Subject: 4-litre wide-mouth sample bottle

Hello,

We supply environmental laboratories and their field teams. They need a round-number 4 litre plastic bottle with a wide mouth and a screw cap, for water samples, powders and water-based reagents. Today they decant from narrow cans, which wastes time and leaves powder behind. We expect to sell 200,000 a year.

It must hold 4 litres with the level still below the neck, and people must be able to see that level from outside. An 80 mm wide scoop has to go in. Store shelves are 170 mm deep with 320 mm between them. Empty, with its cap, it should weigh no more than 350 g, as we pay freight on it. It must stand full or empty on a 10 degree trolley ramp.

Samples are tested for traces, so nothing may come off the pack into them. Users wash the bottles with mild detergent at up to 50 °C and wipe them with 70% ethanol or dilute bleach. Powders are kept at -20 °C, and lorries reach 50 °C in summer.

Staff close the bottle with a gloved hand, using no more than 4 N m, and it must then stay dry on the bench when it is knocked over. For shipping, our packing station can tighten caps to a set torque of up to 6.5 N m. Those bottles must not leak in a warm lorry.

The price we have in mind is 1.20 euros each with the cap, ex works. The maker is a plastics moulder. It has no gauge for closures this wide, and nobody to machine or trim bottles one at a time. The cap need not fit other makers' bottles.

Regards,
Purchasing, laboratory supplies

**Design reasoning**

**What a full bottle asks**

Four litres of water and about 0.3 kg of plastic make 4.3 kg, so two hands lift 42 N. The wall carries that easily: even in the neck it makes 42 / (π × 95.1 × 1.9) = 0.07 MPa, against a yield strength of about 25 MPa. The hard load is at the mouth: a joint over 90 mm wide must seal by hand, survive a warm lorry, and be made without machining.

The price points to few pieces and no finishing work. I aim for two pieces, with nothing bought in.

**Fitting 4 litres on the shelf**

A square body would use the shelf better, but its corners lie furthest from the tube it is blown from and come out thinnest. A round body stretches evenly.

A slim 130 mm body with a 1.9 mm wall would need 320 mm of height for the water alone, which is the whole shelf space. A 170 mm body would be low and slightly lighter, but would leave no play on the shelf. I choose 153 mm. The rim is then at 281 mm and the closed cap's top at 285.3 mm. The body holds about 4.2 L up to the neck.

The wall is 1.9 mm, which gives a bottle of about 257 g. At 2.4 mm the bottle would be about 325 g, and with a 37 g cap it would pass 350 g.

**A mouth for the scoop**

I take the thread size from the common 400 family of closures: 100 mm major diameter, 5.08 mm pitch, one right-hand start. The mouth is 93.2 mm, and nothing below it is narrower. The next size down, 89 mm, would leave 82.2 mm with the same walls. A square-edged scoop 80 mm wide and only 20 mm deep is √(80² + 20²) = 82.5 mm from corner to corner, and would stick.

The neck below the thread is plain, 97 mm outside like the lip. A stiffening bead there would be hollow, and its groove, nearly 3 mm deeper than the mouth's bore, would hold powder. The neck stays round without one:

- The seal bends the lip outwards, but that dies out over about √(47.5 × 1.9) / 1.3 = 7 mm. The plain neck starts nearly 20 mm below the rim.
- The shipping torque shears the neck by 5,600 / (2π × 47.5² × 1.9) = 0.21 MPa. With HDPE's stiffness of about 900 MPa, even a long tube of this section would buckle only at 0.27 × 900 × (1.9 / 47.5)^1.5 = 1.9 MPa.

The shoulder slopes at 50 degrees. Most dry powders rest at up to about 45 degrees, so at 16 degrees it would hold them when the bottle is upside down. It meets the neck 5 mm under the thread, which wins back the room that the slope takes.

**Sealing a mouth that nobody machines**

A foam liner would forgive a rough rim. It also adds a piece, a fitting step and a material that touches trace samples, so price and purity both rule it out. A flat plastic face on the rim would need a truer rim than a trimmed blown neck offers.

Instead the cap carries a slim ring with a 12 degree taper that wedges into the mouth. It bears on the rim's inner edge, where there is no mould seam. The free lip is the spring, and the taper finds its own depth, so torque sets the squeeze.

- Hand-tight, at 3 N m, the squeeze is an estimated 0.25 mm a side. For shipping I set 5.6 N m, for an estimated 0.47 mm. That stretches the lip by 0.47 / 46.6 = 1%.
- The ring's nose is 92.0 mm across, 0.6 mm a side under the mouth, so it enters freely.
- Hand-tight, 1.5 mm of travel remains before the rim meets the cap's ceiling. On the taper that takes up 1.5 × tan 12° = 0.32 mm a side of scatter, which matters because the maker can't gauge the neck. The shipping torque uses (0.47 - 0.25) / tan 12° = 1.0 mm of that travel and leaves 0.1 mm a side for scatter. In a wider mouth the rim lands first, and the squeeze stays below 0.47 mm.
- The skirt ends 6.8 mm above the shoulder hand-tight, and 5.3 mm if the rim lands. The shoulder never stops the cap early.

**Keeping the cap shut**

With friction of 0.2, 5.6 N m presses the ring outwards with about 5,600 / (9.3 + 2.2) = 490 N in all; the two terms are friction at the ring and at the thread. The taper turns this into 490 × sin 12° = 100 N along the axis. Over 2.55 engaged turns, about 790 mm of thread, that is 0.13 N per mm. A warm lorry adds to it: from 20 to 50 °C, air and vapour can gain about 20 kPa, which lifts the cap with 0.02 × π × 46.6² = 140 N and brings the thread to 0.3 N per mm.

The lead angle is atan(5.08 / (π × 99)) = 0.94 degrees, against a friction angle of 11 degrees. The thread locks itself, and no catch is needed.

**Two plastics**

The bottle is unpigmented HDPE. It stays tough at -20 °C, resists the cleaning fluids, and is milky enough to show the level. PP would be stiffer but brittle in the cold store.

The cap is PP, because its panel and thread must hold the seal's load without creeping away. An HDPE cap would grow with the bottle when warm, but would relax more. The price of PP is a looser seal in heat: HDPE grows by about 6 × 10⁻⁵ per K more, so 30 K costs 46.6 × 30 × 6 × 10⁻⁵ = 0.08 mm a side.

The cap's grade is an impact copolymer, a PP toughened for the cold. Ordinary PP turns brittle at -20 °C and could crack if knocked. The copolymer creeps more, which the warm lorry has to test.

**Blowing the bottle**

At 200,000 a year, extrusion blow moulding in two aluminium halves suits the price. Injecting a preform first would give a truer neck, but needs a second large tool, and the tapered seal does not need that accuracy.

A 51 mm tube grows threefold to the body. For 1.9 mm at the body its wall there must be about 6.5 mm, since 6.5 × 44.5 ≈ 1.9 × 151. The tube's wall is programmed along its length to keep the bottle even.

The process shapes the rest:

- The heel has a 30 mm radius and the shoulder 25 mm, so that the plastic does not thin in sharp corners. The heel still leaves a standing ring 93 mm across outside.
- The flattened tube leaves a weld π × 51 / 2 = 80 mm long. The base is pushed up 3 mm over 84 mm, which keeps the weld's ends 0.9 mm off the bench. It is shallow enough to spring off the mould.
- Above the thread is a plain lip of 97 mm. A knife rolls the waste dome off there in line, without chips or hand work.

**Moulding the cap**

The cap is injection moulded in steel, gated at the centre so that it fills evenly out to the skirt. The gate's stub sits in a dimple and ends 0.7 mm below the panel's face. The panel swells underneath, which keeps its 2.4 mm there.

The buttress thread would scuff if it were pulled off by force, so the core unscrews. The skirt's end has 24 notches, 0.8 mm deep, for a toothed ring that holds the cap meanwhile. The 144 grip ribs run along the pull, with 1 degree of draft. A 3 N m grip is 3 / 0.0535 = 56 N at the ribs.

**Putting it together**

1. Blow and cool the bottle, and remove its tail and dome.
2. Leak test it.
3. Mould the cap and let it finish shrinking for a day.
4. Screw the cap down from above, only lightly, so that the lip does not creep in store.
5. Bag and box in sixes.

**Check against the request**

- 4 L below the neck: met, about 4.2 L.
- Visible level: met by unpigmented HDPE.
- 80 mm scoop: met, 93.2 mm at the narrowest.
- No powder left behind: not fully met. Upside down, the shoulder slopes 50 degrees, and the neck has no bead to catch powder. The blown thread leaves a furrow inside, at most 1.5 mm deep, 2.5 mm wide and 930 mm long, which can hold up to 930 × 1.5 × 2.5 / 2 = 1,700 mm³, under 2 ml. The thread needs a shallower furrow, or the buyer must be asked whether that much may remain. Fine powders that cling are to be tested.
- Shelf of 170 by 320 mm: met, 153 by 285.3 mm.
- 350 g empty: met, about 294 g.
- 10 degree ramp: met for tipping. Empty, the centre of mass is about 145 mm up, so it tips at atan(46.5 / 145) = 18 degrees. Full, it tips at about 20. To stay put it also needs friction above tan 10° = 0.18, which is to be tested on the trolley's surface.
- Nothing shed into samples: only HDPE and white-pigmented PP touch them; to be tested with trace blanks.
- Washing and wiping: both plastics suit the fluids. The stretched lip in detergent is to be tested.
- -20 °C: the bottle is suited. The cap is moulded in an impact copolymer, as ordinary PP could crack if knocked; knocks at -20 °C are to be tested with it, and so is the warm lorry, as it creeps more.
- Dry on the bench, closed by hand within 4 N m: 3 N m is intended; to be tested.
- No leak in a warm lorry: 5.6 N m is within the station's range; to be tested at 50 °C after the lip has crept, with the widest mouths. Before that, the doming of the cap's panel under 20 kPa has to be worked out, and the panel thickened if it loosens the ring.
- 1.20 euros: not costed; plastic, machine time and tools have to be priced with the moulder before release. Two pieces, no liner and in-line trimming serve it.

Weak spots and limits:

- A bottle closed only by hand may weep when creep, warmth and inside pressure add up. This stays open: work out how much of the 0.25 mm squeeze is left then, and raise the hand torque towards the allowed 4 N m if it is too little.
- Nothing vents, so the cap must be loosened for freezing liquids or a warm bath.
- The even wall depends on the programmed tube. With a constant one, the thinnest place is an estimated 1.15 mm.
- The HDPE bottle cannot be autoclaved.

design.py (build123d, millimetres) builds the pieces and their assembly, and ends with product, the parts list, where each made piece names the folder of its shop programs. Its other words: bodies: what moves as one, the first standing still; joints: a tree, each at 0 in the pose drawn; holds_by: the pair that keeps a setting, or hand, or load; stops: copies that meet at the end of a range; order: each copy with the way it comes from, and how far; show: about six seconds of the product at work; comes_out: pulls right out; yearly: how many are made in a year; spec: the ratings, loads, sizes and flows of such a product; fills: oil, gas, sand, potting or vacuum in a vessel, not drawn.

FILE: design.py
"""Wide-mouth laboratory bottle, 4 L: a blown HDPE bottle and a linerless PP screw cap."""
from math import radians, tan

from build123d import *


# Closure: 100 mm and 5 threads an inch, as on a 100-400 neck finish, with a deeper skirt; right hand, one start.
# The thread is a buttress ridge with 0.25 of play a side, blown on a root that keeps the lip's wall and bore.
# Both halves are drawn plain at the crest, so that the bore widens there by the ridge's height
thread_d = 100
thread_depth = 1.5
pitch = 5.08
turns = 2.55  # from the first touch of the threads to the seated seal

# Seal: a slim tapered ring in the cap spreads the mouth, whose free lip is the spring. The taper finds its own depth,
# so the torque sets the squeeze, and the mouth needs no machined seat.
seal_angle = 12  # from the axis
hand_torque = 3  # N m
rated_torque = 5.6  # N m, for shipping and warm stores
squeeze = 0.25  # a side, hand-tight as drawn, and 0.47 at the rated torque; warming to 60 C takes 0.11
rim_gap = 1.5  # travel left, which takes up 0.32 a side of scatter or wear; then the rim lands flat
ring_h = 5.5
ring_tip = 0.7
ring_r = 0.3  # at its root and nose

# Bottle
body_d = 153
rim_z = 281
wall = 1.9  # kept even from base to rim by a programmed parison
heel_r = 30
shoulder_r = 25
shoulder_slope = 50  # powder slides off it when the bottle is upside down
shoulder_z = 258  # where the shoulder's cone meets the neck, which is as wide as the lip
neck_r = 2.5
thread_foot = 263
lip_h = 1.2  # plain lip round the mouth
bore_r = 1.5  # least radius inside the neck
push_up_d = 84  # the whole pinch weld lies inside it, off the standing ring
push_up_h = 3  # shallow enough to spring off the mould
push_up_slope = 25
push_up_r = 6

# Cap
cap_d = 107
cap_h = 20.5
panel = 2.4
draft = 1
top_r = 4
edge_r = 1
band_h = 3  # plain band under the ribs
rib_count = 144
rib_h = 0.7
rib_flank = 35
groove_r = 0.5
border_d = 95
border_h = 0.4
dimple_d = 14
dimple_h = 1
dimple_floor_d = 11
gate_d = 2
gate_h = 0.3  # the sprue breaks off below the panel's face
well_d = 18  # swelling under the dimple, which keeps the panel's wall there
lead_in = 0.5
cap_thread_top = 13.5
inside_r = 1
notch_count = 24  # in the skirt's end; they hold the cap while its core unscrews
notch_w = 4
notch_h = 0.8
notch_d = 104.6
notch_draft = 5

lip_d = thread_d - 2 * thread_depth
mouth_d = lip_d - 2 * wall
push_up_top = push_up_d / 2 - push_up_h / tan(radians(push_up_slope))
seal_taper = tan(radians(seal_angle))
panel_top = cap_h - border_h
ceiling = panel_top - panel
gate_z = panel_top - dimple_h + gate_h
cap_z = rim_z + rim_gap - ceiling
thread_top = cap_z + lead_in + turns * pitch


def corner(sketch, r, z):
    """The corner of a half section that lies at radius r and height z."""
    return sketch.vertices().sort_by_distance((r, z))[0]


def outline(top):
    """Half section of the bottle's outside, with its lip carried up to the height top."""
    body, thread, lip = body_d / 2, thread_d / 2, lip_d / 2
    shoulder_edge = shoulder_z - (body - lip) * tan(radians(shoulder_slope))
    with BuildSketch() as section:
        Polygon((0, push_up_h), (push_up_top, push_up_h), (push_up_d / 2, 0), (body, 0),
                (body, shoulder_edge), (lip, shoulder_z),
                (lip, thread_foot - thread_depth), (thread, thread_foot), (thread, thread_top),
                (lip, rim_z - lip_h), (lip, top), (0, top), align=None)
        fillet([corner(section, push_up_top, push_up_h), corner(section, push_up_d / 2, 0)], push_up_r)
        fillet(corner(section, body, 0), heel_r)
        fillet(corner(section, body, shoulder_edge), shoulder_r)
        fillet([corner(section, lip, shoulder_z), corner(section, lip, rim_z - lip_h)], neck_r)
    return section.sketch


def make_bottle():
    with BuildPart() as bottle:
        with BuildSketch(Plane.XZ):
            add(outline(rim_z))
        revolve(axis=Axis.Z)
        # The room inside: an even wall, rounded corners, and a mouth that runs straight out through the rim
        with BuildSketch(Plane.XZ):
            add(outline(rim_z + 2 * (wall + bore_r)))
            mirror(about=Plane.YZ)
            offset(amount=-wall - bore_r)
            offset(amount=bore_r)
            split(bisect_by=Plane.YZ)
        revolve(axis=Axis.Z, mode=Mode.SUBTRACT)
    return bottle.part


def make_cap():
    lean = tan(radians(draft))
    outside, bore = cap_d / 2, thread_d / 2
    top_edge = outside - (cap_h - edge_r) * lean
    inside_edge = bore - (ceiling - cap_thread_top) * lean
    ring_outer = mouth_d / 2 + squeeze + rim_gap * seal_taper
    ring_end = ring_outer - ring_h * seal_taper
    ring_inner = ring_end - ring_tip - ring_h * lean
    groove_root = outside - (band_h - edge_r) * lean - rib_h
    with BuildPart() as cap:
        # Seal ring, skirt, and panel with its raised border
        with BuildSketch(Plane.XZ) as section:
            Polygon((0, ceiling - dimple_h), (dimple_floor_d / 2, ceiling - dimple_h), (well_d / 2, ceiling),
                    (ring_inner, ceiling), (ring_end - ring_tip, ceiling - ring_h),
                    (ring_end, ceiling - ring_h), (ring_outer, ceiling),
                    (inside_edge, ceiling), (bore, cap_thread_top), (bore, lead_in), (bore + lead_in, 0),
                    (outside + edge_r * lean, 0), (top_edge, cap_h),
                    (border_d / 2 + 2 * border_h, cap_h), (border_d / 2, panel_top), (0, panel_top), align=None)
            fillet([corner(section, ring_inner, ceiling), corner(section, ring_outer, ceiling),
                    corner(section, ring_end, ceiling - ring_h)], ring_r)
            fillet(corner(section, inside_edge, ceiling), inside_r)
            fillet(corner(section, outside, 0), edge_r)
            fillet(corner(section, top_edge, cap_h), top_r)
        revolve(axis=Axis.Z)
        # Dimple, with the stub of the gate in it
        with Locations((0, 0, panel_top - dimple_h / 2)):
            Cone(dimple_floor_d / 2, dimple_d / 2, dimple_h, mode=Mode.SUBTRACT)
        with BuildSketch(Plane.XY.offset(gate_z)):
            Circle(gate_d / 2)
        extrude(amount=-gate_h)
        # Notches in the skirt's end, open to the inside
        with BuildSketch():
            with PolarLocations(notch_d / 2, notch_count):
                Rectangle(notch_w, notch_w, align=(Align.MAX, Align.CENTER))
        extrude(amount=notch_h, taper=notch_draft, mode=Mode.SUBTRACT)
        # Round-bottomed grooves between the grip ribs, which lean in with the skirt
        with BuildSketch(Location((groove_root, 0, band_h), (0, -draft, 0))):
            with BuildLine():
                floor = CenterArc((groove_r, 0), groove_r, 90 + rib_flank, 180 - 2 * rib_flank)
                left = PolarLine(floor @ 0, rib_h, rib_flank)
                right = PolarLine(floor @ 1, rib_h, -rib_flank)
                Line(left @ 1, right @ 1)
            make_face()
        groove = extrude(amount=cap_h, mode=Mode.PRIVATE)
        with PolarLocations(0, rib_count):
            add(groove, mode=Mode.SUBTRACT)
    return cap.part


if __name__ == "__main__":
    assembly = Compound(children=[
        Location() * make_bottle(),  # Bottle-1
        Location((0, 0, cap_z)) * make_cap(),  # Cap-1
    ])

neck_thread = {"male": True, "d": thread_d, "pitch": pitch, "from": [0, 0, thread_top], "to": [0, 0, thread_foot]}
cap_thread = {"male": False, "d": thread_d, "pitch": pitch, "from": [0, 0, lead_in], "to": [0, 0, cap_thread_top]}
seal = ["Cap-1", "Bottle-1"]
# Angles of the cap, from hand-tight
touch = round(360 * squeeze / seal_taper / pitch)  # the ring leaves the mouth
capped = round(touch * (1 - rated_torque / hand_torque))  # the taper has taken up the rated torque
free = 360 * turns  # the threads part
clear = 360 * 6  # the cap is well off the neck
on_ribs = [cap_d / 2, 0, cap_z + cap_h / 2]
on_wall = [body_d / 2, 0, rim_z / 2]
service_c = [-20, 60]

product = {
    "name": "Wide-mouth laboratory bottle, 4 L, with screw cap",
    "yearly": 200000,
    "pieces": {
        "Bottle": {"folder": "bottle", "material": "HDPE", "finish": "#e6e7e9 plastic", "threads": [neck_thread]},
        "Cap": {"folder": "cap", "material": "PP impact copolymer", "finish": "white plastic", "threads": [cap_thread]},
    },
    "bodies": {"bottle": ["Bottle-1"], "cap": ["Cap-1"]},
    "joints": [{"name": "cap", "type": "screw", "on": "bottle", "moves": "cap", "at": [0, 0, rim_z], "axis": [0, 0, 1],
                "pitch": pitch, "range": [capped, clear], "comes_out": True, "holds_by": seal}],
    # The seal is an elastic stop: the cap ends where the torque is spent
    "stops": [{"joint": "cap", "at": capped, "between": seal}],
    # The cap is screwed down over the last of its way
    "order": [{"put": ["Bottle-1"]}, {"put": ["Cap-1"], "from": [0, 0, 1], "travel": 30}],
    "show": [{"move": {"cap": clear}, "seconds": 3}, {"move": {"cap": 0}, "seconds": 3}],
    "fills": [{"in": "Bottle-1", "of": "water", "litres": 4}],
    "spec": {
        "size": [body_d, body_d, cap_z + cap_h],
        "grams": 4300,  # filled with water
        "mates": [],  # neck and cap are the maker's own pair
        "wetted": ["Bottle-1", "Cap-1"],
        "meets": ["water", "ethanol", "bleach"],
        "range_c": service_c,  # not vented: the cap is loosened for freezing and in a warm bath
        "celsius": service_c,
        "loads": [{"joint": "cap", "newton_metres": rated_torque}],
        "acts": [
            {"act": "lift filled", "mate": "bench", "from": 0, "to": 100, "grip": "Bottle-1", "at": on_wall,
             "by": ["weight", "4 L of water"], "source": "worked", "curve": [[0, 42], [100, 42]]},
            # After a day's creep the cap opens at half of its closing torque
            {"act": "screw cap open", "joint": "cap", "from": 0, "to": free, "grip": "Cap-1", "at": on_ribs,
             "hold": "Bottle-1", "by": [seal], "source": "worked",
             "curve": [[0, 1000 * hand_torque / 2], [touch, 5], [free, 5]]},
            {"act": "screw cap close", "joint": "cap", "from": free, "to": 0, "grip": "Cap-1", "at": on_ribs,
             "hold": "Bottle-1", "by": [seal], "source": "worked",
             "curve": [[free, 5], [touch, 5], [0, 1000 * hand_torque]]},
            {"act": "lift", "mate": "bench", "from": 0, "to": 100, "grip": "Bottle-1", "at": on_wall,
             "by": ["weight"], "source": "worked", "curve": [[0, 3], [100, 3]]},  # emptied
        ],
    },
}
